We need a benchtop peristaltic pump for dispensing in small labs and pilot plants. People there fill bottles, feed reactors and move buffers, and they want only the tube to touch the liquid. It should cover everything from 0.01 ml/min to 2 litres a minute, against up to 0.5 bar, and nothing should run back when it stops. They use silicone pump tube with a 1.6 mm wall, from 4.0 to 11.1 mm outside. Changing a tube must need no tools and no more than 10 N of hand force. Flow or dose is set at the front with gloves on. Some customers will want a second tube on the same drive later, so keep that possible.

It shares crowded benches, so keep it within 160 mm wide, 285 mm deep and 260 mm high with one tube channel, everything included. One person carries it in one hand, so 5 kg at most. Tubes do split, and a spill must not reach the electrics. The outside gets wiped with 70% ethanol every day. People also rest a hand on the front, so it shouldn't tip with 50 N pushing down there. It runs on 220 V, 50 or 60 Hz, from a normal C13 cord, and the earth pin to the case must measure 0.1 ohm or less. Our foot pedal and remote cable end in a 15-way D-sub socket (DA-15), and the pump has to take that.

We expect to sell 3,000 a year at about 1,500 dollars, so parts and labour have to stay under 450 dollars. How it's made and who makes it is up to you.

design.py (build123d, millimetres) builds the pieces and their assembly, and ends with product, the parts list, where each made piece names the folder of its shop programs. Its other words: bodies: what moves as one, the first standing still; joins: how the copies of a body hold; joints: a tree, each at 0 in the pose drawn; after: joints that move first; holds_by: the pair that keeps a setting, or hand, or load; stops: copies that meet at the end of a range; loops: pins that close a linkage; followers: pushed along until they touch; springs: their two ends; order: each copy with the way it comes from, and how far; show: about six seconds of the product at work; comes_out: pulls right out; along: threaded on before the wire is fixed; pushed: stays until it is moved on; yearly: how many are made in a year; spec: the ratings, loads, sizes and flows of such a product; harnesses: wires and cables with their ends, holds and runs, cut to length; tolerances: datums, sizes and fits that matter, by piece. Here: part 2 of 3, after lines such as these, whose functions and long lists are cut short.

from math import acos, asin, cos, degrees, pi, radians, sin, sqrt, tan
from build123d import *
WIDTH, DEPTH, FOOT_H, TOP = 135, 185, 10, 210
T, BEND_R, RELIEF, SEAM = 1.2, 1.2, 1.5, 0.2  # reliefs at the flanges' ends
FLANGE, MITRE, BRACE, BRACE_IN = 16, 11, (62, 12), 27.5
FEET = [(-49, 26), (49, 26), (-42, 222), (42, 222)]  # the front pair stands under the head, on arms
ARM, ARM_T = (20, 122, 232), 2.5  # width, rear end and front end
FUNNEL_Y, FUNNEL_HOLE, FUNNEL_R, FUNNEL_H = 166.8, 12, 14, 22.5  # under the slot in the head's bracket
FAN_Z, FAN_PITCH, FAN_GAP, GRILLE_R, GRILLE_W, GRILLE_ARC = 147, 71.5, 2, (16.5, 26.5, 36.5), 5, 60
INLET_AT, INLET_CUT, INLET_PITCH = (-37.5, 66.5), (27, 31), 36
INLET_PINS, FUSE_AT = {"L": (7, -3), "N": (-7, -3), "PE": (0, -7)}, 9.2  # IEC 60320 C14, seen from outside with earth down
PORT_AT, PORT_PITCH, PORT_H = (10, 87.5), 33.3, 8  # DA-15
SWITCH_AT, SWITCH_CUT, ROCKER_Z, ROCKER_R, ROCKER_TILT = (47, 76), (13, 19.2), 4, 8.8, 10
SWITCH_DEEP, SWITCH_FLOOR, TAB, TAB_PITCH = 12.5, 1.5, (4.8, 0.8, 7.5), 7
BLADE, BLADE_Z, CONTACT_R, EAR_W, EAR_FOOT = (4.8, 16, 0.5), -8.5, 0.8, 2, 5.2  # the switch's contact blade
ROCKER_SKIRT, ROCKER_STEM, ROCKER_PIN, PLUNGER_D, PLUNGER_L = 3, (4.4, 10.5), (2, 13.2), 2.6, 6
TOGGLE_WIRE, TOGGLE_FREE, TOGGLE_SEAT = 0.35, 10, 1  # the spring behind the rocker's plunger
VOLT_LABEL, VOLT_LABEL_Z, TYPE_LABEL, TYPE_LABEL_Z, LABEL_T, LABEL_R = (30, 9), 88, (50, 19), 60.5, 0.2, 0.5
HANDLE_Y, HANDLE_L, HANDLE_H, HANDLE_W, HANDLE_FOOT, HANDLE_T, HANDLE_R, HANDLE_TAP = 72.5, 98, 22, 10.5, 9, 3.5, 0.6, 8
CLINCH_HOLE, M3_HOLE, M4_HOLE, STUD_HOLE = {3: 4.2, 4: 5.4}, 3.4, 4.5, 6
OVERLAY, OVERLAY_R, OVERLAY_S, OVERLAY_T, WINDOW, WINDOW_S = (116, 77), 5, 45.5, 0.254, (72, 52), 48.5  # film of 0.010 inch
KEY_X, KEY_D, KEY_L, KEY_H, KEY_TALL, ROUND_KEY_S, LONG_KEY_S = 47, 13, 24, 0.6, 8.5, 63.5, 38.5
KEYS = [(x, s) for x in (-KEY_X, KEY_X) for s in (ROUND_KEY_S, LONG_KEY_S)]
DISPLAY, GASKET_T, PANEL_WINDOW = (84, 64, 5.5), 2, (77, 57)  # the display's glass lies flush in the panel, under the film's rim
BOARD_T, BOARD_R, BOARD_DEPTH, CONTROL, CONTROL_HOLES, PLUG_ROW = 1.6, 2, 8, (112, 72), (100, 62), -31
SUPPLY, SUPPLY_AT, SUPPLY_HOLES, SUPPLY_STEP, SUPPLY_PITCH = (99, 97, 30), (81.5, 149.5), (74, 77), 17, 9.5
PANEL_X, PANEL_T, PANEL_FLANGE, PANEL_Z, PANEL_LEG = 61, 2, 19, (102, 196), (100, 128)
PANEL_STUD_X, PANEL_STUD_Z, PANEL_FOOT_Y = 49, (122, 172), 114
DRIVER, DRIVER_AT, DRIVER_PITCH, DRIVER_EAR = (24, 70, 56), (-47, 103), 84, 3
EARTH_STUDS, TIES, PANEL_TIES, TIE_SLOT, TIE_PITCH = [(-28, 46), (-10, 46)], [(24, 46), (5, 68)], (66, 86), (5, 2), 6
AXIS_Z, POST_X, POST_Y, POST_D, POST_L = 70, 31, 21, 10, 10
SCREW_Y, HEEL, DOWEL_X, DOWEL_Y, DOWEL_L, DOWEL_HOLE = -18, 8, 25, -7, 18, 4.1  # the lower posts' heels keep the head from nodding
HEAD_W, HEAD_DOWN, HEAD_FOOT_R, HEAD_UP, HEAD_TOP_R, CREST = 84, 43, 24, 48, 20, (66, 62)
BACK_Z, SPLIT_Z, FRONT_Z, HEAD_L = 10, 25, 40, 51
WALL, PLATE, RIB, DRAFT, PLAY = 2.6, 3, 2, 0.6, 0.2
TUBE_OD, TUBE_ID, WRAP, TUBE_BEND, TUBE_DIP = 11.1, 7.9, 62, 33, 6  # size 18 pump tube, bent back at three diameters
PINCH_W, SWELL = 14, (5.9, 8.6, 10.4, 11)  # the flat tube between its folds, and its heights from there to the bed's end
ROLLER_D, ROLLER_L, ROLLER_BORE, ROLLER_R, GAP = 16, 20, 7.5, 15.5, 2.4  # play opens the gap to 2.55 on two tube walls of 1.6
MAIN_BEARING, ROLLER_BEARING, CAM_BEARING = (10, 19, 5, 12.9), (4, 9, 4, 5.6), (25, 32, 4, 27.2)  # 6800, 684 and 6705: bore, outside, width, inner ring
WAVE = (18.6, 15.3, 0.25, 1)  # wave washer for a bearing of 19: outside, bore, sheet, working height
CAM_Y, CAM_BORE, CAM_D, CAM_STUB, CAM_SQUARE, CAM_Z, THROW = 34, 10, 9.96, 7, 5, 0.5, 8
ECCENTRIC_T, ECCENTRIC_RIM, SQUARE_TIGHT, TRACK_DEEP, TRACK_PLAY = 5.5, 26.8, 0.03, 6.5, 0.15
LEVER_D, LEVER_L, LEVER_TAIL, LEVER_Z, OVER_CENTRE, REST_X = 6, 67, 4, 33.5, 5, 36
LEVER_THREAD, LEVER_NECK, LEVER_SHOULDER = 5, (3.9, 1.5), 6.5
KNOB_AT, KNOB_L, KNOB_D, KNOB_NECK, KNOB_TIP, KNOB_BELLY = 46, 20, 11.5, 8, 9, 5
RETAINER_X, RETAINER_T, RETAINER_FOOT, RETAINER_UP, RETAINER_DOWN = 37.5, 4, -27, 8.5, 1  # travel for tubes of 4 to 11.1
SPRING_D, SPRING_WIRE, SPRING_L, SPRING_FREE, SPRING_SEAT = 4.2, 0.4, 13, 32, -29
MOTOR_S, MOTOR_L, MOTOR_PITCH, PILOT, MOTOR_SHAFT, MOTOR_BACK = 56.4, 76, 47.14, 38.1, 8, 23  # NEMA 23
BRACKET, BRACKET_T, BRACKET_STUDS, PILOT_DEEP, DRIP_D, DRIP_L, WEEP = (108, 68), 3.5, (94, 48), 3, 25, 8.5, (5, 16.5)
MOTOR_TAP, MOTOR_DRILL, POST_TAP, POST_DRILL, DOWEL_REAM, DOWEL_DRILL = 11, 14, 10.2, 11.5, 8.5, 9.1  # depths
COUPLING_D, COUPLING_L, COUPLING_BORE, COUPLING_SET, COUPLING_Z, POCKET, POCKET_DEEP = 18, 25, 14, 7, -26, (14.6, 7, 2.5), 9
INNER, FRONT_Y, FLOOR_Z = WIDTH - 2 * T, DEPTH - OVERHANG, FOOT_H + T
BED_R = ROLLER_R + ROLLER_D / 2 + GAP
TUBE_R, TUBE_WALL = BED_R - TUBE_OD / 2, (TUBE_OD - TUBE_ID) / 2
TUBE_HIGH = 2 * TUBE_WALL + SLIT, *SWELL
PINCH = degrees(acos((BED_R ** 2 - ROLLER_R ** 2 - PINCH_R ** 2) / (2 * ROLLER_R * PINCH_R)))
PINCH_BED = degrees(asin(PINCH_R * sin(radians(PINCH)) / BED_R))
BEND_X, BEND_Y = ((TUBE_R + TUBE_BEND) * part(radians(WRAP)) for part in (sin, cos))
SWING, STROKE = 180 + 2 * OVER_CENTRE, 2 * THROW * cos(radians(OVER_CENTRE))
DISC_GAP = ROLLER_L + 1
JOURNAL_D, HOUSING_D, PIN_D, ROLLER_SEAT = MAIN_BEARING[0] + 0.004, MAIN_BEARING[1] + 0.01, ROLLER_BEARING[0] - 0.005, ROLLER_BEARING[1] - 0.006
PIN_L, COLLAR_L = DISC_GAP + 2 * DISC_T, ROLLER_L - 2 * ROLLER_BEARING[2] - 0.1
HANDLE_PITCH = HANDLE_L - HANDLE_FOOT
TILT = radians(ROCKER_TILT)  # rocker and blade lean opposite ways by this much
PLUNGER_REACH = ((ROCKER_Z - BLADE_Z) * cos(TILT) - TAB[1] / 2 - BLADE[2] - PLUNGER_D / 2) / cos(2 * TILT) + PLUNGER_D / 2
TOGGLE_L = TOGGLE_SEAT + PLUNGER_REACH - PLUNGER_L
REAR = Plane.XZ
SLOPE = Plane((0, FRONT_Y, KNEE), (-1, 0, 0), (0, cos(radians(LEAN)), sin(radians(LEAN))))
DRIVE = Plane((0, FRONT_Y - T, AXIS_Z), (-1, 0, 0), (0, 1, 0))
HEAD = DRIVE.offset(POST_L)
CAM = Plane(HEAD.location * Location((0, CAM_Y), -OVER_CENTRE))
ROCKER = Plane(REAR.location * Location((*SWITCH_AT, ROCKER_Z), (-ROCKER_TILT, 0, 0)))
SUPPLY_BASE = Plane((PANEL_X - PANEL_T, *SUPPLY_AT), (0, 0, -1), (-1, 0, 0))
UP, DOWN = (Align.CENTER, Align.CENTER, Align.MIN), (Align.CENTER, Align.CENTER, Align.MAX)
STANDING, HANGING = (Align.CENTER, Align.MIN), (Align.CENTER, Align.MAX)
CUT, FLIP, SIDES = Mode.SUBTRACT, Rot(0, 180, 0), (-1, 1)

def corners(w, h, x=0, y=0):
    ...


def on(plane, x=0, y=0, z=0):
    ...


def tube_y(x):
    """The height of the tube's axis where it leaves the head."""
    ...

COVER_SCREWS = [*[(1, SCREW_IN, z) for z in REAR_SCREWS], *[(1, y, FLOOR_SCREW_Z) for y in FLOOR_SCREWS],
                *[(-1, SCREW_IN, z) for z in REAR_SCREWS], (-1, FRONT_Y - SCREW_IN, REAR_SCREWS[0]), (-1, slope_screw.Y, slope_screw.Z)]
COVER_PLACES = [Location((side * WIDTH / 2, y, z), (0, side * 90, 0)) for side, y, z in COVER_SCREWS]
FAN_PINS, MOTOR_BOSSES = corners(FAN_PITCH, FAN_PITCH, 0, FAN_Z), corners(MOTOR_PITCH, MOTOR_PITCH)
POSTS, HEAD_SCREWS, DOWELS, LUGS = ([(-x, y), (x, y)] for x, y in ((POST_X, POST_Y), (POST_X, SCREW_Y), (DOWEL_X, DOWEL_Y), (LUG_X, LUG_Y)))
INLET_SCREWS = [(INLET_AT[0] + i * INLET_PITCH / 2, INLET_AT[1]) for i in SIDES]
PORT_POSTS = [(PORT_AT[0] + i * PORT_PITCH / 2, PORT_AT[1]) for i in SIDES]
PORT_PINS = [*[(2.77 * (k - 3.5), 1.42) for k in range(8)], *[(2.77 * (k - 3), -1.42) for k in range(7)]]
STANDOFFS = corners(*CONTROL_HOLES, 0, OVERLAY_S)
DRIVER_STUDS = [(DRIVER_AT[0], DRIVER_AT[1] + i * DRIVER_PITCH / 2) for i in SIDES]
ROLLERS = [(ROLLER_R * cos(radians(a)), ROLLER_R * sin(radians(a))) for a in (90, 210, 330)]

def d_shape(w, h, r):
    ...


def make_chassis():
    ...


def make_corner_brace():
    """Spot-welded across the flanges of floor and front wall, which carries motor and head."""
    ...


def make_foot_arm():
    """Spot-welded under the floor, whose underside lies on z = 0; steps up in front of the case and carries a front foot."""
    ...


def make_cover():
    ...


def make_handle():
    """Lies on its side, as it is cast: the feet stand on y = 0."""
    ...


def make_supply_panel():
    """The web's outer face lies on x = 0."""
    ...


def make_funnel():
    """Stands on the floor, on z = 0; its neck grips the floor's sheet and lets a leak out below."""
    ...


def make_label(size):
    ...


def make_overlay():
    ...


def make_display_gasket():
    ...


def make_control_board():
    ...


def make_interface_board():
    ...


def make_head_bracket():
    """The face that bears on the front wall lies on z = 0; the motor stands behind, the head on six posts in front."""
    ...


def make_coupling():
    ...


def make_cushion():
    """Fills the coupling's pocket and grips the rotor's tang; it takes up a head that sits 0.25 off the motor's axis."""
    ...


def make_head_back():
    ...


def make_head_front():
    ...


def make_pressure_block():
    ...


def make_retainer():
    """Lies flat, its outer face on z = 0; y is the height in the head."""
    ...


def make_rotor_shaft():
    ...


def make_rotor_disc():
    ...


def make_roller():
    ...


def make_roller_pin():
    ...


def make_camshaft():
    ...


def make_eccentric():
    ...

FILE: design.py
def make_lever():
    with BuildPart() as lever:
        Cylinder(LEVER_THREAD / 2, LEVER_SHOULDER - LEVER_NECK[1], align=UP)  # M5
        Cylinder(LEVER_NECK[0] / 2, LEVER_SHOULDER, align=UP)
        with Locations((0, 0, LEVER_SHOULDER)):
            Cylinder(LEVER_D / 2, LEVER_L - LEVER_SHOULDER, align=UP)  # knurled under the knob
        ends = lever.edges().filter_by(GeomType.CIRCLE).group_by(Axis.Z)
        chamfer(ends[0] + ends[-1], 0.5)
    return lever.part


def make_knob():
    with BuildPart() as knob:
        with BuildSketch(Plane.XZ):
            Polygon((0, 0), (KNOB_NECK / 2, 0), (KNOB_D / 2, KNOB_BELLY), (KNOB_D / 2, KNOB_BELLY + 1), (KNOB_TIP / 2, KNOB_L), (0, KNOB_L), align=None)
        revolve(axis=Axis.Z)
        fillet(knob.edges().group_by(Axis.Z)[-1], 0.8)
        add(make_lever().moved(Pos(0, 0, -LEVER_TAIL - KNOB_AT)), mode=CUT)
    return knob.part


def ring(outside, bore, length):
    with BuildPart() as part:
        Cylinder(outside / 2, length, align=UP)
        Hole(bore / 2)
    return part.part


def make_retainer_spring():
    return ring(SPRING_D, SPRING_D - 2 * SPRING_WIRE, SPRING_L)


def tube_section(k, wall):
    """The outside, or one wall further in the bore, on the way from the pinch to the bed's end. The tube keeps its girth as it flattens."""
    high, share = TUBE_HIGH[k], k / len(SWELL)
    along, lean = (start + share * (WRAP - start) for start in (PINCH_BED, PINCH))
    with BuildSketch(Plane(Rot(0, 0, -along) * Pos(0, BED_R) * Rot(0, 0, along - lean) * Pos(0, -high / 2) * Rot(0, 90, 0))) as section:
        SlotCenterToCenter(pi / 2 * (TUBE_OD - high), high - 2 * wall)
    return section.sketch.face()


def whole_tube():
    """Lies flat on the top roller, where its two walls stand into the bed by their squeeze."""
    with BuildPart() as tube:
        for wall, mode in ((0, Mode.ADD), (TUBE_WALL, CUT)):
            sections = [tube_section(k, wall) for k in range(len(TUBE_HIGH))]
            loft(sections, mode=mode)
            revolve(sections[0], Axis((0, ROLLER_R, 0), (0, 0, 1)), PINCH, mode=mode)
            revolve(sections[-1], Axis((BEND_X, BEND_Y, 0), (0, 0, 1)), WRAP - TUBE_DIP, mode=mode)
        mirror(about=Plane.YZ)
    return tube.part


def make_tube(pinch=False):
    """The tube round its pinch, or the pinch alone, where wall lies on wall between the folded edges."""
    with BuildPart() as tube:
        add(whole_tube())
        with BuildSketch():
            with Locations((0, ROLLER_R)):
                Polygon((0, 0), *[(i * ROLLER_D * tan(radians(PINCH)), ROLLER_D) for i in (1, -1)], align=None)
        extrude(amount=PINCH_W / 2, both=True, mode=Mode.INTERSECT if pinch else CUT)
    return tube.part


# Bought units
def make_inlet():
    with BuildPart() as inlet:
        with BuildSketch():
            Polygon((-14.5, -16.5), (14.5, -16.5), (23, 0), (14.5, 16.5), (-14.5, 16.5), (-23, 0), align=None)
            fillet(vertices(), 4)
        extrude(amount=3)
        with BuildSketch():
            RectangleRounded(29, 32, 2.5)
        extrude(amount=5)
        with BuildSketch():
            RectangleRounded(INLET_CUT[0] - 0.3, INLET_CUT[1] - 0.3, 2.2)
        extrude(amount=-20)
        with BuildSketch(Plane.XY.offset(5)):
            Polygon((12.3, 3.3), (-12.3, 3.3), (-12.3, -8.3), (-7.3, -13.3), (7.3, -13.3), (12.3, -8.3), align=None)
        extrude(amount=-16.5, mode=CUT)
        with Locations((0, FUSE_AT, 5)):
            Box(24.2, 9.2, 15, align=DOWN, mode=CUT)
        with Locations([(i * INLET_PITCH / 2, 0, 3) for i in SIDES]):
            CounterSinkHole(M3_HOLE / 2, 2.85, counter_sink_angle=90)
        add(make_inlet_pins(), mode=CUT)
    return inlet.part


def make_inlet_pins():
    with BuildPart() as pins:
        for name, (x, y) in INLET_PINS.items():
            with Locations((x, y, -17)):
                Box(2, 4, 21 if name == "PE" else 18, align=UP)
                Box(0.8, 4.8, 11, align=DOWN)
    return pins.part


def make_fuse_drawer():
    with BuildPart() as drawer:
        with Locations((0, FUSE_AT, 5.5)):
            Box(24, 9, 15.5, align=DOWN)
        with Locations((0, 4.7, 5.5)):
            Box(7, 2.4, 2, align=DOWN, mode=CUT)  # notch for a screwdriver
        with BuildSketch(Plane.YZ):
            with Locations((FUSE_AT, -5.5)):
                Circle(2.6)
                Rectangle(5, 4.6, align=(Align.MIN, Align.CENTER))
        extrude(amount=10.2, both=True, mode=CUT)
    return drawer.part


def make_fuse():
    with BuildPart() as fuse:
        Cylinder(2.4, 20)
        with Locations((0, 0, -7.5), (0, 0, 7.5)):
            Cylinder(2.6, 5)
    return fuse.part


def make_switch_housing():
    ledge = ROCKER_Z - ROCKER_SKIRT * cos(TILT) - sqrt(ROCKER_R ** 2 - ROCKER_SKIRT ** 2) * sin(TILT)
    rest = BLADE_Z + TAB[1] / 2 * cos(TILT) - BLADE[1] / 2 * sin(TILT)
    with BuildPart() as housing:
        with BuildSketch():
            RectangleRounded(17, 24.5, 1.5)
        extrude(amount=4, taper=3)
        with BuildSketch(Plane.XY.offset(4)):
            RectangleRounded(15, 22, 1.5)
        extrude(amount=2, taper=12)
        Box(SWITCH_CUT[0] - 0.3, SWITCH_CUT[1] - 0.3, SWITCH_DEEP, align=DOWN)
        with BuildSketch(Plane.YZ):  # snap wedges
            Polygon((9.4, -0.8), (10.15, -2.9), (9.4, -8), align=None)
            mirror(about=Plane.YZ)
        extrude(amount=3, both=True)
        with Locations((0, 0, ledge)):  # stops the rocker both ways
            Box(11.8, 18, 10, align=UP, mode=CUT)
        with Locations((0, 0, SWITCH_FLOOR - SWITCH_DEEP)):
            Box(BLADE[0] + 2 * PLAY, BLADE[1] + 2 * PLAY, SWITCH_DEEP, align=UP, mode=CUT)
        with Locations((0, BLADE[1] / 2, rest)):  # the blade lies here when the switch is off
            Box(BLADE[0] + 2 * PLAY, 2, 2, align=DOWN)
        with Locations((0, 0, ROCKER_Z)):
            Cylinder(ROCKER_PIN[0] / 2 + 0.03, ROCKER_PIN[1] + PLAY, rotation=(0, 90, 0), mode=CUT)
        add(make_switch_terminals(), mode=CUT)
    return housing.part


def make_switch_terminals():
    """The feed's rounded edge carries the blade; the load's is the fixed contact."""
    wide, thick, proud = TAB
    tip, contact = -SWITCH_DEEP - proud, BLADE_Z + thick / 2 * cos(TILT) - TAB_PITCH * sin(TILT) - CONTACT_R
    with BuildPart() as terminals:
        with BuildSketch(Plane.YZ):
            for y, top in ((0, BLADE_Z), (-TAB_PITCH, contact)):
                with Locations((y, tip)):
                    Rectangle(thick, top - tip, align=STANDING)
            with Locations((0, BLADE_Z)):
                Circle(thick / 2)
        extrude(amount=wide / 2, both=True)
    return terminals.part


def make_switch_blade():
    """A see-saw about the x axis. Its ears flank the rocker's stem, which so parts even a welded contact."""
    y, z = (ROCKER_STEM[0] + PLAY / 2) / 2 / cos(2 * TILT), (ROCKER_Z - BLADE_Z) / 2 / cos(TILT)
    with BuildPart() as blade:
        with Locations((0, 0, TAB[1] / 2)):
            Box(*BLADE, align=UP)
            with Locations((0, -TAB_PITCH)):
                Sphere(CONTACT_R)
        with BuildSketch(Plane.YZ):
            Polygon((EAR_FOOT, TAB[1] / 2), (EAR_FOOT + BLADE[2], TAB[1] / 2), (y + BLADE[2], z), (y, z), align=None)
            mirror(about=Plane.YZ)
        extrude(amount=EAR_W / 2, both=True)
    return blade.part


def make_switch_rocker():
    with BuildPart() as rocker:
        with BuildSketch(Plane.YZ):
            Circle(ROCKER_R)
            Polygon((0, 3.2), (9, 4.8), (9, -ROCKER_SKIRT), (-9, -ROCKER_SKIRT), (-9, 4.8), align=None, mode=Mode.INTERSECT)
        extrude(amount=5.8, both=True)
        Cylinder(ROCKER_PIN[0] / 2, ROCKER_PIN[1], rotation=(0, 90, 0))
        Cylinder(ROCKER_STEM[0] / 2, ROCKER_STEM[1], align=DOWN)
        with Locations((0, 0, TOGGLE_SEAT)):
            Cylinder(PLUNGER_D / 2 + 0.05, TOGGLE_SEAT + ROCKER_STEM[1], align=DOWN, mode=CUT)
    return rocker.part


def make_switch_plunger():
    with BuildPart() as plunger:
        with Locations((0, 0, PLUNGER_D / 2)):
            Sphere(PLUNGER_D / 2)
            Cylinder(PLUNGER_D / 2, PLUNGER_L - PLUNGER_D / 2, align=UP)
    return plunger.part


def make_switch_spring():
    return ring(PLUNGER_D, PLUNGER_D - 2 * TOGGLE_WIRE, TOGGLE_L)


def make_port_shell():
    """The flange's front, which bears on the inside of the wall, lies on z = 0."""
    with BuildPart() as shell:
        with BuildSketch():
            RectangleRounded(39.2, 12.5, 1)
        extrude(amount=-0.8)
        with BuildSketch():
            add(d_shape(26.9, 9.2, 2.6))
        extrude(amount=6.2)
        with BuildSketch(Plane.XY.offset(-1)):
            add(d_shape(26, 8.4, 2.2))
        extrude(amount=8, mode=CUT)
        with GridLocations(PORT_PITCH, 0, 2, 1):
            Cylinder(2.6, PORT_H, align=DOWN)
            Hole(1.5)
        with Locations(PORT_PINS):
            with Locations((0, 0, 1)):
                Cylinder(0.5, 4.7, align=UP)
            with Locations((0, 0, -PORT_H)):
                Cylinder(0.35, 3, align=DOWN)
    return shell.part


def make_port_insert():
    with BuildPart() as insert:
        with BuildSketch(Plane.XY.offset(1)):
            add(d_shape(26, 8.4, 2.2))
        extrude(amount=-PORT_H - 1)
    return insert.part


def make_port_post():
    with BuildPart() as post:
        with BuildSketch():
            RegularPolygon(2.4, 6, major_radius=False)
        extrude(amount=5.5)
        Cylinder(1.5, 4.7, align=DOWN)
        with Locations((0, 0, 5.5)):
            Hole(1.42, 4.5)  # 4-40 UNC, for the plug's screws
    return post.part


def make_fan_frame():
    with BuildPart() as frame:
        with BuildSketch(Plane.XY, Plane.XY.offset(21)):
            RectangleRounded(80, 80, 3.5)
        extrude(amount=4)
        Cylinder(39.8, 25, align=UP)
        Hole(38.2)
        Cylinder(17.5, 3, align=UP)
        for angle in (45, -45):
            Box(78, 4.2, 3, rotation=(0, 0, angle), align=UP)
        with GridLocations(FAN_PITCH, FAN_PITCH, 2, 2):
            Hole(2.15)
    return frame.part


def make_fan_rotor():
    with BuildPart() as blade:
        for r, lean, chord in ((16, 48, 25), (34, 32, 29)):
            with BuildSketch(Plane((r, 0, 14), (0, cos(radians(lean)), sin(radians(lean))), (1, 0, 0))):
                Rectangle(chord, 1.2)
        loft()
    with BuildPart() as rotor:
        with Locations((0, 0, 3.2)):
            Cylinder(17.5, 21.3, align=UP)
        with PolarLocations(0, 7):
            add(blade.part.moved(Pos(0.5, 0, 0)))
        Cylinder(17.5, 3.2, align=UP, mode=CUT)
    return rotor.part


def make_fan_pin():
    """As fitted: pulled by its tails through the fan's flange and the rear wall, whose outside lies on z = 0, and trimmed."""
    collar, flange = -T - FAN_GAP, -T - FAN_GAP - 4
    with BuildPart() as pin:
        with BuildSketch(Plane.XZ):
            Polygon((0, 6), (2.1, 6), (3.1, 1.5), (3.1, 0), (2.2, 0), (2.2, -T), (4, -T), (4, collar), (2.1, collar),
                    (2.1, flange), (3, flange), (3, flange - 1), (1.5, flange - 4), (0, flange - 4), align=None)
        revolve(axis=Axis.Z)
    return pin.part


def make_motor():
    with BuildPart() as motor:
        with BuildSketch():
            Rectangle(MOTOR_S, MOTOR_S)
            chamfer(vertices(), 4)
        extrude(amount=-MOTOR_L)
        with BuildSketch(Plane.XY.offset(-5)):
            with PolarLocations(MOTOR_PITCH * cos(radians(45)) + 5, 4, 45):
                SlotCenterToCenter(10, 9.6)
        extrude(amount=-MOTOR_L, mode=CUT)
        Cylinder(PILOT / 2, 1.6, align=UP)
        with Locations((0, 0, 1.6)):
            Hole(MOTOR_SHAFT / 2 + 0.1, 5.6)
        with GridLocations(MOTOR_PITCH, MOTOR_PITCH, 2, 2):
            Hole(2.55)
    return motor.part


def make_motor_shaft():
    with BuildPart() as shaft:
        with Locations((0, 0, 21)):
            Cylinder(MOTOR_SHAFT / 2, 24.8, align=DOWN)
            with Locations((0, MOTOR_SHAFT - 0.5, 0)):
                Box(MOTOR_SHAFT, MOTOR_SHAFT, 15, align=DOWN, mode=CUT)
    return shaft.part


SUPPLY_TERMINALS = {name: SUPPLY[1] / 2 - 8 - k * SUPPLY_PITCH for k, name in enumerate(("L", "N", "PE", "GND", "V"))}


def make_supply():
    length, width, high = SUPPLY
    with BuildPart() as supply:
        Box(length, width, 4.5, align=UP)
        with Locations((-SUPPLY_STEP / 2, 0)):
            Box(length - SUPPLY_STEP, width, high, align=UP)
            with Locations((0, 0, high)), GridLocations(8, 8, 8, 10):
                Hole(2.5, 1)
        with Locations([((length - SUPPLY_STEP) / 2, y) for y in SUPPLY_TERMINALS.values()]):
            Box(SUPPLY_STEP, SUPPLY_PITCH + 1.2, 25, align=UP)
            with Locations((1, 0, 17)):
                Box(SUPPLY_STEP, SUPPLY_PITCH - 1.2, 10, align=UP, mode=CUT)
                Cylinder(3.3, 2.5, align=UP)
        with GridLocations(*SUPPLY_HOLES, 2, 2):
            Cylinder(1.5, 3, align=UP, mode=CUT)
    return supply.part


def make_driver():
    wide, long, high = DRIVER
    with BuildPart() as driver:
        Box(wide, long, high, align=UP)
        with Locations((-wide / 2, 0, high / 2)), Locations([(0, 0, 7 * k) for k in range(-3, 4)]):
            Box(12, long, 4, mode=CUT)  # cooling fins
        Box(wide, DRIVER_PITCH + 12, DRIVER_EAR, align=UP)
        with Locations((4, 0, high)):
            Box(11, long - 6, 12, align=UP)  # screw terminals
        with GridLocations(0, DRIVER_PITCH, 1, 2):
            Hole(STUD_HOLE / 2)
    return driver.part


def make_display():
    with BuildPart() as display:
        Box(*DISPLAY, align=UP)
        Box(PANEL_WINDOW[0] - 1, PANEL_WINDOW[1] - 1, BOARD_DEPTH, align=UP)  # cover glass
    return display.part


def make_key_body():
    with BuildPart() as body:
        Box(6, 6, 3.5, align=UP)
        with GridLocations(0, 4.5, 1, 2):
            Box(9, 0.7, 0.3, align=UP)
        with Locations((0, 0, 3.5)):
            Hole(1.85, 1.3)
    return body.part


def make_key_button():
    with BuildPart() as button:
        with Locations((0, 0, KEY_TALL)):
            Cylinder(1.75, KEY_TALL - 2, align=DOWN)
    return button.part


def make_foot():
    with BuildPart() as foot:
        Cone(8.5, 10, FOOT_H, align=UP)
        fillet(foot.edges().group_by(Axis.Z)[0], 1.1)
        Hole(2.15)
        Cylinder(4.5, FOOT_H - 2.8, align=UP, mode=CUT)
    return foot.part


def pan_screw(d, length, head, high):
    with BuildPart() as screw:
        Cylinder(head / 2, high, align=UP)
        fillet(screw.edges().group_by(Axis.Z)[-1], 0.58 * high)
        Cylinder(d / 2, length, align=DOWN)
        add(cross_recess(d).moved(Pos(0, 0, high)), mode=CUT)
    return screw.part


def cross_recess(d):
    with BuildPart() as recess:
        Box(1.2 * d, 0.22 * d, d)
        Box(0.22 * d, 1.2 * d, d)
        Cone(0.2 * d, 0.9 * d, d, mode=Mode.INTERSECT)
    return recess.part


def sunk_screw(d, length, head):
    with BuildPart() as screw:
        Cone(d / 2, head / 2, (head - d) / 2, align=DOWN)
        Cylinder(d / 2, length, align=DOWN)
        add(cross_recess(d), mode=CUT)
    return screw.part


def socket_screw(d, length, head, key):
    """A cap screw, or a set screw if it has no head."""
    with BuildPart() as screw:
        Cylinder(d / 2, length, align=DOWN)
        if head:
            Cylinder(head / 2, d, align=UP)
        with BuildSketch(Plane.XY.offset(d if head else 0)):
            RegularPolygon(key / 2, 6, major_radius=False)
        extrude(amount=-d / 2, mode=CUT)
    return screw.part


def make_flange_nut():
    with BuildPart() as nut:
        with BuildSketch():
            RegularPolygon(3.5, 6, major_radius=False)
        extrude(amount=4.65)
        Cylinder(5, 0.9, align=UP)
        Hole(2)
    return nut.part


def clinch_nut(d, outside, high):
    with BuildPart() as nut:
        Cylinder(outside / 2, high, align=UP)
        Cylinder(CLINCH_HOLE[d] / 2, 0.9, align=DOWN)
        Hole(d / 2)
    return nut.part


def make_weld_stud():
    with BuildPart() as stud:
        Cylinder(2.75, 1, align=UP)
        Cylinder(2, 10, align=UP)
    return stud.part


def make_dowel():
    with BuildPart() as dowel:
        Cylinder(2, DOWEL_L, align=UP)
        chamfer(dowel.edges().filter_by(GeomType.CIRCLE), 0.4)
    return dowel.part


def make_wave_washer():
    outside, bore, sheet, high = WAVE
    wave = (high - sheet) / 2
    rims = [Edge.make_spline([(d / 2 * cos(radians(a)), d / 2 * sin(radians(a)), wave + wave * cos(radians(3 * a))) for a in range(0, 360, 10)], periodic=True)
            for d in (bore, outside)]
    with BuildPart() as washer:
        extrude(Face.make_surface_from_curves(*rims), amount=sheet, dir=(0, 0, 1))
    return washer.part


def bearing_rings(bore, outside, wide, inner):
    return ring(inner, bore, wide), ring(outside, inner + 0.35, wide)


if __name__ == "__main__":
    inlet, switch, port = on(REAR, *INLET_AT), on(REAR, *SWITCH_AT), on(REAR, *PORT_AT, -T)
    fan, motor = on(REAR, 0, FAN_Z, -T - FAN_GAP) * FLIP, on(DRIVE, z=-MOTOR_BACK)
    sides = [on(HEAD, i * RETAINER_X, 0, SPLIT_Z) * Rot(0, i * 90, 0) for i in SIDES]
    studs = [*[(on(DRIVE, x, y) * FLIP, BRACKET_T) for x, y in corners(*BRACKET_STUDS)], *[(on(REAR, PANEL_STUD_X, z, -T) * FLIP, PANEL_T) for z in PANEL_STUD_Z],
             *[(Pos(x, y, FLOOR_Z), DRIVER_EAR) for x, y in DRIVER_STUDS]]
    main_seats = [on(HEAD, z=z) for z in (BACK_Z - MAIN_BEARING[2], FRONT_Z)]
    roller_seats = [on(HEAD, x, y, SPLIT_Z + z) for x, y in ROLLERS for z in (-ROLLER_L / 2, ROLLER_L / 2 - ROLLER_BEARING[2])]
    (main_inner, main_outer), (roller_inner, roller_outer) = bearing_rings(*MAIN_BEARING), bearing_rings(*ROLLER_BEARING)
    cam_seat, (cam_inner, cam_outer) = on(CAM, 0, THROW, CAM_Z + ECCENTRIC_T - CAM_BEARING[2]), bearing_rings(*CAM_BEARING)
    case_screw, long_screw, nut, flange_nut = pan_screw(4, 6, 8, 3.1), pan_screw(4, 8, 8, 3.1), clinch_nut(4, 7.9, 2), make_flange_nut()
    board_screw = socket_screw(3, 5, 5.5, 2.5)
    assembly = Compound(children=[
        Pos(0, 0, 0) * make_chassis(),  # Chassis-1
        *[on(Plane.YZ, FRONT_Y - BRACE_IN, FOOT_H + BRACE_IN, x) * Rot(0, 0, 45) * make_corner_brace() for x in (T - INNER / 2, INNER / 2 - 2 * T)],  # Corner brace
        *[Pos(x, 0, FOOT_H) * make_foot_arm() for x, _ in FEET[2:]],  # Foot arm
        Pos(0, 0, 0) * make_cover(),  # Cover-1
        on(Plane.YZ, HANDLE_Y, TOP) * make_handle(),  # Handle-1
        *[place * case_screw for place in COVER_PLACES],  # Case screw
        Pos(PANEL_STUD_X, PANEL_FOOT_Y, FOOT_H) * FLIP * case_screw,  # Case screw-9
        *[place * Pos(0, 0, -2 * T) * FLIP * nut for place in COVER_PLACES],  # Clinch nut
        *[Pos(x, y, FLOOR_Z) * nut for x, y in FEET[:2]],  # Clinch nut
        *[Pos(x, y, FOOT_H + ARM_T) * nut for x, y in FEET[2:]],  # Clinch nut
        Pos(PANEL_STUD_X, PANEL_FOOT_Y, FLOOR_Z + PANEL_T) * nut,  # Clinch nut-13
        *[Pos(x, y, 0) * make_foot() for x, y in FEET],  # Foot
        *[Pos(x, y, FOOT_H - 2.8) * FLIP * long_screw for x, y in FEET],  # Foot screw
        *[Pos(0, HANDLE_Y + i * HANDLE_PITCH / 2, TOP - T) * FLIP * long_screw for i in SIDES],  # Handle screw
        *[place * make_weld_stud() for place, _ in studs],  # Weld stud
        *[place * Pos(0, 0, grip) * flange_nut for place, grip in studs],  # Flange nut
        *[Pos(x, y, FLOOR_Z) * make_weld_stud() for x, y in EARTH_STUDS],  # Earth stud
        *[Pos(x, y, FLOOR_Z + 1) * ring(9, 4.3, 0.8) for x, y in EARTH_STUDS],  # Earth washer
        *[Pos(x, y, FLOOR_Z + 2.6) * flange_nut for x, y in EARTH_STUDS],  # Earth nut
        Pos(0, FUNNEL_Y, FLOOR_Z) * make_funnel(),  # Funnel-1
        inlet * make_inlet(),  # Inlet-1
        inlet * make_inlet_pins(),  # Inlet pins-1
        inlet * make_fuse_drawer(),  # Fuse drawer-1
        inlet * Location((0, FUSE_AT, -5.5), (0, 90, 0)) * make_fuse(),  # Fuse-1
        *[on(REAR, x, z, 3) * sunk_screw(3, 8, 5.6) for x, z in INLET_SCREWS],  # Inlet screw
        *[on(REAR, x, z, -T) * FLIP * clinch_nut(3, 6.3, 1.5) for x, z in INLET_SCREWS],  # Inlet nut
        switch * make_switch_housing(),  # Switch housing-1
        switch * make_switch_terminals(),  # Switch terminals-1
        switch * Location((0, 0, BLADE_Z), (ROCKER_TILT, 0, 0)) * make_switch_blade(),  # Switch blade-1
        on(ROCKER) * make_switch_rocker(),  # Switch rocker-1
        on(ROCKER, z=-PLUNGER_REACH) * make_switch_plunger(),  # Switch plunger-1
        on(ROCKER, z=TOGGLE_SEAT - TOGGLE_L) * make_switch_spring(),  # Switch spring-1
        port * make_port_shell(),  # Port shell-1
        port * make_port_insert(),  # Port insert-1
        *[on(REAR, x, z) * make_port_post() for x, z in PORT_POSTS],  # Port post
        port * Pos(0, 0, -PORT_H) * FLIP * make_interface_board(),  # Interface board-1
        on(REAR, INLET_AT[0], VOLT_LABEL_Z) * make_label(VOLT_LABEL),  # Voltage label-1
        on(REAR, PORT_AT[0], TYPE_LABEL_Z) * make_label(TYPE_LABEL),  # Type label-1
        fan * make_fan_frame(),  # Fan frame-1
        fan * make_fan_rotor(),  # Fan rotor-1
        *[on(REAR, x, z) * make_fan_pin() for x, z in FAN_PINS],  # Fan pin
        on(SLOPE) * make_overlay(),  # Overlay-1
        *[on(SLOPE, x, s) * FLIP * ring(4.2, 3, BOARD_DEPTH) for x, s in STANDOFFS],  # Standoff
        on(SLOPE, 0, WINDOW_S, -T) * FLIP * make_display_gasket(),  # Display gasket-1
        on(SLOPE, 0, WINDOW_S, -BOARD_DEPTH) * make_display(),  # Display-1
        on(SLOPE, 0, OVERLAY_S, -BOARD_DEPTH) * FLIP * make_control_board(),  # Control board-1

        *[on(SLOPE, x, s, -BOARD_DEPTH) * make_key_body() for x, s in KEYS],  # Key switch
        *[on(SLOPE, x, s, -BOARD_DEPTH) * make_key_button() for x, s in KEYS],  # Key button
        *[on(SLOPE, x, s, -BOARD_DEPTH - BOARD_T) * FLIP * board_screw for x, s in STANDOFFS],  # Board screw
        *[on(REAR, x, z, -T - PORT_H - BOARD_T) * FLIP * board_screw for x, z in PORT_POSTS],  # Board screw
        Pos(PANEL_X, 0, 0) * make_supply_panel(),  # Supply panel-1
        on(SUPPLY_BASE) * make_supply(),  # Supply-1
        *[on(SUPPLY_BASE, x, y, -PANEL_T) * FLIP * pan_screw(3, 4, 5.6, 2.4) for x, y in corners(*SUPPLY_HOLES)],  # Supply screw
        Pos(*DRIVER_AT, FLOOR_Z) * make_driver(),  # Driver-1
        on(DRIVE) * make_head_bracket(),  # Head bracket-1
        *[on(HEAD, x, y, BACK_Z - DOWEL_L) * make_dowel() for x, y in DOWELS],  # Dowel
        motor * make_motor(),  # Motor-1
        motor * make_motor_shaft(),  # Motor shaft-1
        *[motor * Pos(x, y, -5) * FLIP * socket_screw(5, 14, 8.5, 4) for x, y in MOTOR_BOSSES],  # Motor screw
        on(HEAD, z=COUPLING_Z) * make_coupling(),  # Coupling-1
        on(HEAD, z=COUPLING_Z + COUPLING_L - POCKET_DEEP) * make_cushion(),  # Cushion-1
        on(HEAD, 0, MOTOR_SHAFT / 2 + 4.5, COUPLING_Z + COUPLING_SET) * Rot(-90, 0, 0) * socket_screw(4, 5, 0, 2),  # Set screw-1
        on(HEAD) * make_head_back(),  # Head back-1
        on(HEAD) * make_head_front(),  # Head front-1
        *[on(HEAD, x, y, SPLIT_Z - 5) * FLIP * pan_screw(2.9, 13, 5.5, 2.4) for x, y in LUGS],  # Tapping screw
        *[on(HEAD, x, y, HEAD_L) * pan_screw(4, 60, 8, 3.1) for x, y in HEAD_SCREWS],  # Head screw
        *[place * main_inner for place in main_seats],  # Main bearing inner
        *[place * main_outer for place in main_seats],  # Main bearing outer
        on(HEAD, z=FRONT_Z + MAIN_BEARING[2]) * make_wave_washer(),  # Wave washer-1
        on(HEAD) * make_rotor_shaft(),  # Rotor shaft-1
        *[on(HEAD, z=SPLIT_Z + z) * make_rotor_disc() for z in (-PIN_L / 2, DISC_GAP / 2)],  # Rotor disc
        *[on(HEAD, x, y, SPLIT_Z) * make_roller_pin() for x, y in ROLLERS],  # Roller pin
        *[on(HEAD, x, y, SPLIT_Z) * make_roller() for x, y in ROLLERS],  # Roller
        *[place * roller_inner for place in roller_seats],  # Roller bearing inner
        *[place * roller_outer for place in roller_seats],  # Roller bearing outer
        *[place * Pos(0, 0, RETAINER_T / 2) * make_retainer() for place in sides],  # Retainer
        *[place * Location((0, SPRING_SEAT, 0), (-90, 0, 0)) * make_retainer_spring() for place in sides],  # Retainer spring
        on(HEAD) * make_pressure_block(),  # Pressure block-1
        on(CAM, z=CAM_Z) * make_camshaft(),  # Camshaft-1
        on(CAM, 0, THROW, CAM_Z) * make_eccentric(),  # Eccentric-1
        cam_seat * cam_inner,  # Cam bearing inner-1
        cam_seat * cam_outer,  # Cam bearing outer-1
        on(CAM, -LEVER_TAIL, 0, LEVER_Z) * Rot(0, 90, 0) * make_lever(),  # Lever-1
        on(CAM, KNOB_AT, 0, LEVER_Z) * Rot(0, 90, 0) * make_knob(),  # Knob-1
        on(HEAD, z=SPLIT_Z) * make_tube(),  # Tube-1
        on(HEAD, z=SPLIT_Z) * make_tube(pinch=True),  # Tube pinch-1
    ])


# Product
def each(name, count, first=1):
    return [f"{name}-{k}" for k in range(first, count + 1)]


def at(plane, x=0, y=0, z=0):
    return [round(v, 3) for v in on(plane, x, y, z).position]


def made(name, material, finish, **more):
    return {name: {"folder": name.lower().replace(" ", "_"), "material": material, "finish": finish, **more}}


def unit(sold_as, material, finish, grams, **more):
    return {"bought": sold_as, "material": material, "finish": finish, "grams": grams, **more}


def threads(male, d, start, end, places=((0, 0),)):
    return [{"male": male, "d": d, "pitch": {3: 0.5, 4: 0.7, 5: 0.8}[d], "from": [x, y, start], "to": [x, y, end]} for x, y in places]


def put(copies, way=None, travel=20, **more):
    step = {"put": [copies] if isinstance(copies, str) else copies, **more}
    return {**step, "from": way, "travel": travel} if way else step


def bearing(kind, k):
    return [f"{kind} bearing inner-{k}", f"{kind} bearing outer-{k}"]


def end(copy, by, out, **pins):
    return {"on": copy, "by": by, "out": out, "pins": pins, "at": [round(sum(v) / len(pins), 3) for v in zip(*pins.values())]}


def inlet_tabs(*names):
    return end("Inlet pins-1", "spade 4.8", AHEAD, **{name: at(REAR, INLET_AT[0] + INLET_PINS[name][0], INLET_AT[1] + INLET_PINS[name][1], -21) for name in names})


def supply_screws(*names):
    return {**end("Supply-1", "fork", BELOW, **{name: at(SUPPLY_BASE, (SUPPLY[0] - SUPPLY_STEP) / 2 + 1, SUPPLY_TERMINALS[name], 17) for name in names}), "row": LEFT}


def driver_screws(first, *names):
    return end("Driver-1", "ferrule", ABOVE, **{name: [DRIVER_AT[0] + 4, DRIVER_AT[1] + 5 * (k - 5.5), FLOOR_Z + DRIVER[2] + 12] for k, name in enumerate(names, first)})


def earth_ring(k, out):
    return {"on": f"Earth stud-{k}", "by": "ring M4", "at": [*EARTH_STUDS[k - 1], FLOOR_Z + 1.8], "out": out, "row": ABOVE}


def control(ref):
    return {"board": "Control board-1", "ref": ref}


def floor_tie(k):
    return {"tie": "Chassis-1", "at": [*TIES[k], FLOOR_Z + 3], "along": RIGHT}


def panel_tie(k):
    return {"tie": "Supply panel-1", "at": [PANEL_X - PANEL_T - 3, PANEL_FOOT_Y, PANEL_TIES[k]], "along": AHEAD}


def square_flats(side, y, place):
    return {"features": [{"at": [i * side / 2, y + j * side / 2, ECCENTRIC_T / 2], "place": place} for i, j in ((1, 0), (0, 1), (-1, 0), (0, -1))]}


RIGHT, LEFT, AHEAD, BEHIND, ABOVE, BELOW = [1, 0, 0], [-1, 0, 0], [0, 1, 0], [0, -1, 0], [0, 0, 1], [0, 0, -1]
OUT, IN, ALONG_LEVER, ALONG_STEM = ([round(v, 4) for v in way] for way in (SLOPE.z_dir, -SLOPE.z_dir, CAM.x_dir, ROCKER.z_dir))
STAINLESS, BLACK, PPS = "stainless steel 304", "black plastic", "PPS-GF40"
INLET = "IEC appliance inlet C14 with 5 x 20 fuse drawer, 10 A, screws at 36"
SWITCH = f"splash-proof rocker switch, cut-out 19.2 x 13, 1-pole, 6 A 250 V, 3 N; its spring 1.05 N/mm, free length {TOGGLE_FREE}"
HOSE = "silicone pump tube, size 18, 7.9 x 11.1"
PORT, FAN = "D-sub plug DA-15, upright, for boards, with threaded spacers", "axial fan 80 x 80 x 25, 24 V, 64 m3/h"
MOTOR, KEY = "hybrid stepper motor NEMA 23, 76 long, D shaft 8, 24 V 2.8 A, 1.9 N m", "tactile switch 6 x 6 x 8.5, surface mount, 1.6 N"
PHASES, COLOURS = {"A+": "black", "A-": "green", "B+": "red", "B-": "blue"}, "red black yellow white orange violet grey brown blue".split()
KNOB_GRIP, CAM_CENTRE = at(CAM, KNOB_AT + KNOB_L / 2, 0, LEVER_Z), at(CAM, 0, THROW, CAM_Z + ECCENTRIC_T - CAM_BEARING[2] / 2)
MOUTHS = [at(HEAD, i * HEAD_W / 2, tube_y(HEAD_W / 2), SPLIT_Z) for i in SIDES]
ROLLER_SEATS = [[ROLLER_SEAT / 2, 0, i * (ROLLER_L - ROLLER_BEARING[2]) / 2] for i in SIDES]
CAM_DRAG = [["Camshaft-1", "Pressure block-1"], ["Tube pinch-1", "Pressure block-1"], ["Tube pinch-1", "Roller-1"]]
CLICK = ["Switch plunger-1", "Switch blade-1"]

product = {
    "name": "Benchtop dispensing peristaltic pump",
    "yearly": 3000,
    "pieces": {
        **made("Chassis", STAINLESS, "brushed stainless steel"),
        **made("Corner brace", STAINLESS, "stainless steel"),
        **made("Foot arm", STAINLESS, "stainless steel"),
        **made("Cover", STAINLESS, "brushed stainless steel"),
        **made("Handle", "zinc", "satin nickel"),
        **made("Supply panel", "aluminium 5052-H32", "aluminium"),
        **made("Funnel", "silicone", "black rubber"),
        **made("Voltage label", "PET", "#e3d800 plastic", flexible=True),
        **made("Type label", "PET", "#d8d8dc plastic", flexible=True),
        **made("Overlay", "PET", BLACK, flexible=True),
        **made("Display gasket", "foam", "black foam"),
        **made("Control board", "FR4", "green plastic"),
        **made("Interface board", "FR4", "green plastic"),
        **made("Head bracket", "aluminium A380", "aluminium", threads=threads(False, 4, POST_L, POST_L - POST_TAP, HEAD_SCREWS)),
        **made("Coupling", "brass C360", "brass"),
        **made("Cushion", "rubber PU", "red rubber"),
        **made("Head back", PPS, BLACK),
        **made("Head front", PPS, BLACK),
        **made("Pressure block", PPS, BLACK),
        **made("Retainer", "acetal (POM)", BLACK),
        **made("Retainer spring", STAINLESS, "stainless steel"),
        **made("Rotor shaft", "stainless steel 303", "stainless steel"),
        **made("Rotor disc", STAINLESS, "stainless steel"),
        **made("Roller", "stainless steel 303", "stainless steel"),
        **made("Roller pin", STAINLESS, "stainless steel"),
        **made("Camshaft", "stainless steel 303", "stainless steel",
               threads=[{"male": False, "d": LEVER_THREAD, "pitch": 0.8, "from": [LEVER_SHOULDER - LEVER_TAIL, 0, LEVER_Z - CAM_Z], "to": [-CAM_D / 2, 0, LEVER_Z - CAM_Z]}]),
        **made("Eccentric", "stainless steel 303", "stainless steel"),
        **made("Lever", "stainless steel 303", "stainless steel", threads=threads(True, LEVER_THREAD, 0, LEVER_SHOULDER - LEVER_NECK[1])),
        **made("Knob", "PA6", BLACK),
        # One uncut tube: a hose where it is open, solid rubber where wall lies on wall
        "Tube": unit(HOSE, "silicone", "translucent white", 8.3, tube=TUBE_OD),
        "Tube pinch": unit(HOSE, "silicone", "translucent white", 0.7),
        "Case screw": {"bought": "ISO7045 M4x6", "finish": "stainless steel"},
        "Foot screw": {"bought": "ISO7045 M4x8"},
        "Handle screw": {"bought": "ISO7045 M4x8"},
        "Supply screw": {"bought": "ISO7045 M3x4"},  # the supply takes a screw 2 deep at most
        "Board screw": {"bought": "ISO4762 M3x5"},
        "Motor screw": {"bought": "ISO4762 M5x14"},
        "Set screw": {"bought": "ISO4026 M4x5"},
        "Tapping screw": {"bought": "TAPPING 2.9x13"},
        "Earth washer": {"bought": "ISO7089 M4"},
        "Dowel": {"bought": "ISO2338 4x18", "finish": "stainless steel"},
        "Clinch nut": {"bought": "CLINCH M4"},  # in stainless sheet, nuts and standoffs are of the hardened grade
        "Inlet nut": {"bought": "CLINCH M3"},
        "Standoff": {"bought": "STANDOFF M3x8"},
        # The head's bearings are of the sealed, stainless kind
        **{f"{kind} bearing {ring}": {"bought": f"BEARING {size}"} for kind, size in (("Main", 6800), ("Roller", 684)) for ring in ("inner", "outer")},
        **{f"Cam bearing {ring}": unit("ball bearing 6705, 25 x 32 x 4, sealed, stainless", "stainless steel 440C", "stainless steel", 3.5) for ring in ("inner", "outer")},
        "Wave washer": unit("wave spring washer for bearing 626, 18.6 x 15.3 x 0.25, 25 N", "stainless spring steel 301", "stainless steel", 0.17, flexible=True),
        "Head screw": unit("pan head screw DIN 7985 M4 x 60, cross recess, stainless A2", STAINLESS, "stainless steel", 5.7, threads=threads(True, 4, -1.4, -60)),
        "Inlet screw": unit("countersunk screw ISO 7046 M3 x 8, cross recess", STAINLESS, "stainless steel", 0.4, threads=threads(True, 3, -1.7, -8)),
        **{name: unit("weld stud M4 x 10, ISO 13918 PT, stainless A2", STAINLESS, "stainless steel", 0.9, threads=threads(True, 4, 2, 10)) for name in ("Weld stud", "Earth stud")},
        **{name: unit("serrated flange nut M4, class 8, zinc plated", "steel, class 8", "zinc steel", 1.5, threads=threads(False, 4, 0, 4.6)) for name in ("Flange nut", "Earth nut")},
        "Foot": unit("tapered rubber foot 20 x 10 with steel washer, for M4", "rubber", "black rubber", 3.4),
        "Fan pin": unit("silicone pull-through fan mount with tails, for holes of 4.3 to 4.5", "silicone", "black rubber", 0.4),
        "Inlet": unit(INLET, "PA6", BLACK, 12),
        "Inlet pins": unit(INLET, "brass C260", "nickel", 4),  # three separate contacts, the live one parted by the fuse
        "Fuse drawer": unit(INLET, "PA6", BLACK, 2),
        "Fuse": unit("fuse 5 x 20, T 2 A 250 V", "glass", "clear", 1),
        "Switch housing": unit(SWITCH, "PA6", BLACK, 3),
        "Switch rocker": unit(SWITCH, "PA6", BLACK, 1),
        "Switch terminals": unit(SWITCH, "brass C260", "silver", 0.7),  # two separate tabs
        "Switch blade": unit(SWITCH, "brass C260", "silver", 0.4),
        "Switch plunger": unit(SWITCH, "PA6", "white plastic", 0.03),
        "Switch spring": unit(SWITCH, "stainless spring steel 301", "stainless steel", 0.07),
        # The port's fifteen contacts are drawn as part of its shell
        "Port shell": unit(PORT, "steel DC01", "nickel", 7, threads=threads(False, 3, 0, -PORT_H, [(i * PORT_PITCH / 2, 0) for i in SIDES])),
        "Port insert": unit(PORT, "PBT-GF30", "#1f4fb4 plastic", 2),
        "Port post": unit("D-sub jack post, M3 stud", "brass C360", "nickel", 0.9, threads=threads(True, 3, 0, -4.7)),
        "Fan frame": unit(FAN, "PBT-GF30", BLACK, 44),
        "Fan rotor": unit(FAN, "PBT-GF30", BLACK, 30),
        "Display": unit("TFT touch display 3.5 inch with cover glass, serial, 5 V 1 W", "glass", "#5b8fd9 plastic", 45),
        "Key switch": unit(KEY, "PA6", BLACK, 0.25),
        "Key button": unit(KEY, "acetal (POM)", BLACK, 0.07),
        "Supply": unit("enclosed power supply 230 V to 24 V, 75 W, 3.2 A, 99 x 97 x 30", "aluminium 5052-H32", "aluminium", 250,
                       threads=threads(False, 3, 0, 2, corners(*SUPPLY_HOLES))),
        "Driver": unit("microstepping driver, 2 phases, 24 V, 3 A", "aluminium 6063-T6", "black anodised", 160),
        "Motor": unit(MOTOR, "steel", "blackened steel", 1040),
        "Motor shaft": unit(MOTOR, "steel", "steel", 10),
    },
    "bodies": {
        "frame": ["Chassis-1"],
        "rotor": ["Motor shaft-1", "Coupling-1", "Cushion-1", "Set screw-1", "Rotor shaft-1", *each("Rotor disc", 2), *each("Roller pin", 3),
                  *each("Main bearing inner", 2), *each("Roller bearing inner", 6)],
        **{f"roller {k}": [f"Roller-{k}", *each("Roller bearing outer", 2 * k, 2 * k - 1)] for k in (1, 2, 3)},
        "block": ["Pressure block-1"],
        "lever": ["Camshaft-1", "Eccentric-1", "Cam bearing inner-1", "Lever-1", "Knob-1"],
        "cam ring": ["Cam bearing outer-1"],
        **{f"retainer {k}": [f"Retainer-{k}"] for k in (1, 2)},
        **{f"key {k}": [f"Key button-{k}"] for k in (1, 2, 3, 4)},
        "fan": ["Fan rotor-1"],
        **{part: [f"Switch {part}-1"] for part in ("rocker", "plunger", "blade")},
        "drawer": ["Fuse drawer-1", "Fuse-1"],
    },
    "joins": [
        *[[copy, "Chassis-1", "press"] for copy in each("Clinch nut", 10) + each("Inlet nut", 2) + each("Standoff", 4)],
        *[[f"Clinch nut-{k + 10}", f"Foot arm-{k}", "press"] for k in (1, 2)],
        ["Clinch nut-13", "Supply panel-1", "press"],
        *[[copy, "Chassis-1", "weld"] for copy in each("Corner brace", 2) + each("Foot arm", 2) + each("Weld stud", 8) + each("Earth stud", 2)],
        *[[copy, "Chassis-1", "glue"] for copy in ["Overlay-1", "Voltage label-1", "Type label-1", "Display gasket-1"]],
        *[[copy, other, "snap"] for copy in each("Fan pin", 4) for other in ("Chassis-1", "Fan frame-1")],
        ["Switch housing-1", "Chassis-1", "snap"],
        ["Funnel-1", "Chassis-1", "snap"],
        ["Fuse-1", "Fuse drawer-1", "snap"],
        ["Port shell-1", "Interface board-1", "solder"],
        ["Display-1", "Control board-1", "glue"],  # adhesive tape; its four pins are soldered, and not drawn
        *[[copy, "Control board-1", "solder"] for copy in each("Key switch", 4)],
        *[[copy, "Head bracket-1", "press"] for copy in each("Dowel", 2)],
        ["Cushion-1", "Coupling-1", "press"],
        *[[copy, "Rotor shaft-1", "press"] for copy in each("Main bearing inner", 2) + each("Rotor disc", 2)],
        *[[pin, disc, "press"] for pin in each("Roller pin", 3) for disc in each("Rotor disc", 2)],
        *[[f"Roller bearing outer-{k}", f"Roller-{(k + 1) // 2}", "press"] for k in range(1, 7)],
        ["Eccentric-1", "Camshaft-1", "press"],
        ["Cam bearing inner-1", "Eccentric-1", "press"],
        ["Knob-1", "Lever-1", "overmould"],
        # Thread-locking adhesive
        ["Set screw-1", "Coupling-1", "glue"],
        ["Lever-1", "Camshaft-1", "glue"],
        *[[screw, "Supply-1", "glue"] for screw in each("Supply screw", 4)],
        *[[screw, "Head bracket-1", "glue"] for screw in each("Motor screw", 4)],
        *[[screw, "Handle-1", "glue"] for screw in each("Handle screw", 2)],
    ],
    "joints": [
        {"name": "rotor", "type": "hinge", "on": "frame", "moves": "rotor", "at": at(HEAD), "axis": AHEAD},
        *[{"name": f"roller {k}", "type": "hinge", "on": "rotor", "moves": f"roller {k}", "at": at(HEAD, *p, SPLIT_Z), "axis": AHEAD} for k, p in enumerate(ROLLERS, 1)],
        {"name": "block", "type": "slide", "on": "frame", "moves": "block", "at": at(HEAD, 0, CAM_Y, SPLIT_Z), "axis": ABOVE, "range": [STROKE / 2 - THROW, STROKE / 2 + THROW]},
        {"name": "lever", "type": "hinge", "on": "block", "moves": "lever", "at": at(HEAD, 0, CAM_Y, SPLIT_Z), "axis": AHEAD, "range": [0, SWING]},
        {"name": "cam ring", "type": "hinge", "on": "lever", "moves": "cam ring", "at": CAM_CENTRE, "axis": AHEAD},
        # The springs press the retainers deeper into the tube than drawn, and lift it when the head opens
        *[{"name": f"retainer {k}", "type": "slide", "on": "frame", "moves": f"retainer {k}", "at": at(HEAD, i * RETAINER_X, RETAINER_FOOT, SPLIT_Z), "axis": ABOVE,
           "range": [-RETAINER_DOWN, RETAINER_UP]} for k, i in enumerate(SIDES, 1)],
        *[{"name": f"key {k}", "type": "slide", "on": "frame", "moves": f"key {k}", "at": at(SLOPE, *p), "axis": IN, "range": [0, 0.25]} for k, p in enumerate(KEYS, 1)],
        {"name": "fan", "type": "hinge", "on": "frame", "moves": "fan", "at": at(REAR, 0, FAN_Z), "axis": AHEAD},
        {"name": "rocker", "type": "hinge", "on": "frame", "moves": "rocker", "at": at(ROCKER), "axis": RIGHT, "range": [0, 2 * ROCKER_TILT], "holds_by": CLICK},
        {"name": "plunger", "type": "slide", "on": "rocker", "moves": "plunger", "at": at(ROCKER, z=-ROCKER_STEM[1]), "axis": ALONG_STEM, "range": [0, 0.6]},
        {"name": "blade", "type": "hinge", "on": "frame", "moves": "blade", "at": at(REAR, *SWITCH_AT, BLADE_Z), "axis": LEFT, "range": [0, 2 * ROCKER_TILT]},
        {"name": "drawer", "type": "slide", "on": "frame", "moves": "drawer", "at": at(REAR, INLET_AT[0], INLET_AT[1] + FUSE_AT), "axis": BEHIND, "range": [0, 16], "comes_out": True},
    ],
    "stops": [*[{"joint": "lever", "at": angle, "between": ["Lever-1", "Pressure block-1"]} for angle in (0, SWING)],
              *[{"joint": "rocker", "at": angle, "between": ["Switch rocker-1", "Switch housing-1"]} for angle in (0, 2 * ROCKER_TILT)],
              {"joint": "blade", "at": 0, "between": ["Switch blade-1", "Switch terminals-1"]},
              {"joint": "blade", "at": 2 * ROCKER_TILT, "between": ["Switch blade-1", "Switch housing-1"]}],
    "loops": [{"between": ["frame", "cam ring"], "type": "slot", "along": RIGHT, "axis": AHEAD, "at": CAM_CENTRE}],
    "followers": [*[{"joint": f"retainer {k}", "between": [f"Retainer-{k}", "Tube-1"], "toward": 1} for k in (1, 2)],
                  {"joint": "blade", "between": ["Switch blade-1", "Switch rocker-1"], "pushed": True}, {"joint": "plunger", "between": CLICK, "toward": -1}],
    "springs": [*[{"copy": f"Retainer spring-{k}", "from": ["frame", at(HEAD, i * RETAINER_X, SPRING_SEAT, SPLIT_Z)],
                   "to": [f"retainer {k}", at(HEAD, i * RETAINER_X, SPRING_SEAT + SPRING_L, SPLIT_Z)]} for k, i in enumerate(SIDES, 1)],
                {"copy": "Switch spring-1", "from": ["plunger", at(ROCKER, z=TOGGLE_SEAT - TOGGLE_L)], "to": ["rocker", at(ROCKER, z=TOGGLE_SEAT)]}],
    "tolerances": {
        # The rollers' seats are M7, for outer rings that turn against their load
        "Roller": {"datums": ROLLER_SEATS[:1], "features": [{"at": seat, "size": [-0.009, 0.006]} for seat in ROLLER_SEATS]},
        # The square's press fit alone keeps the eccentric on the camshaft
        "Camshaft": square_flats(CAM_SQUARE + SQUARE_TIGHT, 0, 0.009), "Eccentric": square_flats(CAM_SQUARE, -THROW, 0.005)},
    "order": [
        put("Chassis-1"), put("Corner brace-1", RIGHT), put("Corner brace-2", LEFT), put(each("Foot arm", 2), BELOW),
        *[put(f"Clinch nut-{k}", path=[[-20 * side, 0, 0], [0, DEPTH / 2 - y, TOP / 2 - z], [60 * side, 0, 0]]) for k, (side, y, z) in enumerate(COVER_SCREWS, 1)],
        put(each("Clinch nut", 12, 9), ABOVE, 60),
        put(each("Inlet nut", 2), AHEAD), put(each("Standoff", 4), OUT),
        put(each("Weld stud", 4), BEHIND, 45), put(each("Weld stud", 6, 5), AHEAD), put(each("Weld stud", 8, 7) + each("Earth stud", 2), ABOVE, 60),
        put(each("Foot", 4), BELOW), put(each("Foot screw", 4), BELOW),
        put(each("Earth washer", 2), ABOVE), put("Funnel-1", path=[[0, 0, 50], [0, -40, 0], [-130, 0, 0]]),
        {"group": "drive", "steps": [
            put(["Motor-1", "Motor shaft-1"]), put("Coupling-1", AHEAD), put("Set screw-1", ABOVE), put("Cushion-1", AHEAD),
            put("Head bracket-1", AHEAD, 40), put(each("Dowel", 2), AHEAD), put(each("Motor screw", 4), BEHIND, 90)]},
        put("@drive", path=[[0, -38, 0], [0, 0, 16], [-140, 0, 0]]), *[put(nut, BEHIND, 35) for nut in each("Flange nut", 4)],
        {"group": "panel", "steps": [put("Supply panel-1"), put("Clinch nut-13", ABOVE)]},
        put("@panel", path=[[0, 10.5, 0], [0, 0, TOP]]), put(each("Flange nut", 6, 5), AHEAD), put("Case screw-9", BELOW),
        put("Display gasket-1", IN),
        {"group": "controls", "steps": [put("Control board-1"), *[put([f"Key switch-{k}", f"Key button-{k}"], OUT) for k in (1, 2, 3, 4)], put("Display-1", OUT)]},
        put("@controls", path=[[22 * v for v in IN], [-140, 0, 0]]), put(each("Board screw", 4), IN), put("Overlay-1", OUT),
        put(["Inlet-1", "Inlet pins-1"], BEHIND, 35), put(each("Inlet screw", 2), BEHIND),
        {"group": "fuse", "steps": [put("Fuse drawer-1"), put("Fuse-1", ABOVE)]}, put("@fuse", BEHIND),
        put([f"Switch {part}-1" for part in ("housing", "terminals", "blade", "rocker", "plunger", "spring")], BEHIND, 30),
        {"group": "port", "steps": [put(["Port shell-1", "Port insert-1"]), put("Interface board-1", AHEAD), put(each("Board screw", 6, 5), AHEAD)]},
        put("@port", AHEAD, 20), put(each("Port post", 2), BEHIND),
        {"group": "fan", "steps": [put(["Fan frame-1", "Fan rotor-1"]), put(each("Fan pin", 4), BEHIND)]}, put("@fan", path=[[0, 24, 0], [-120, 0, 0]]),
        put("Supply-1", LEFT, 130), put(each("Supply screw", 4), RIGHT),
        put("Driver-1", path=[[0, 0, 18], [0, -16, 0], [-60, 0, 0]]), put(each("Flange nut", 8, 7), ABOVE, 45), put(each("Earth nut", 2), ABOVE),
        {"group": "cover", "steps": [put("Cover-1"), put("Handle-1", ABOVE), put(each("Handle screw", 2), BELOW)]},
        put("@cover", ABOVE, 220), put(each("Case screw", 4), RIGHT), put(each("Case screw", 8, 5), LEFT),
        put(["Voltage label-1", "Type label-1"], BEHIND),
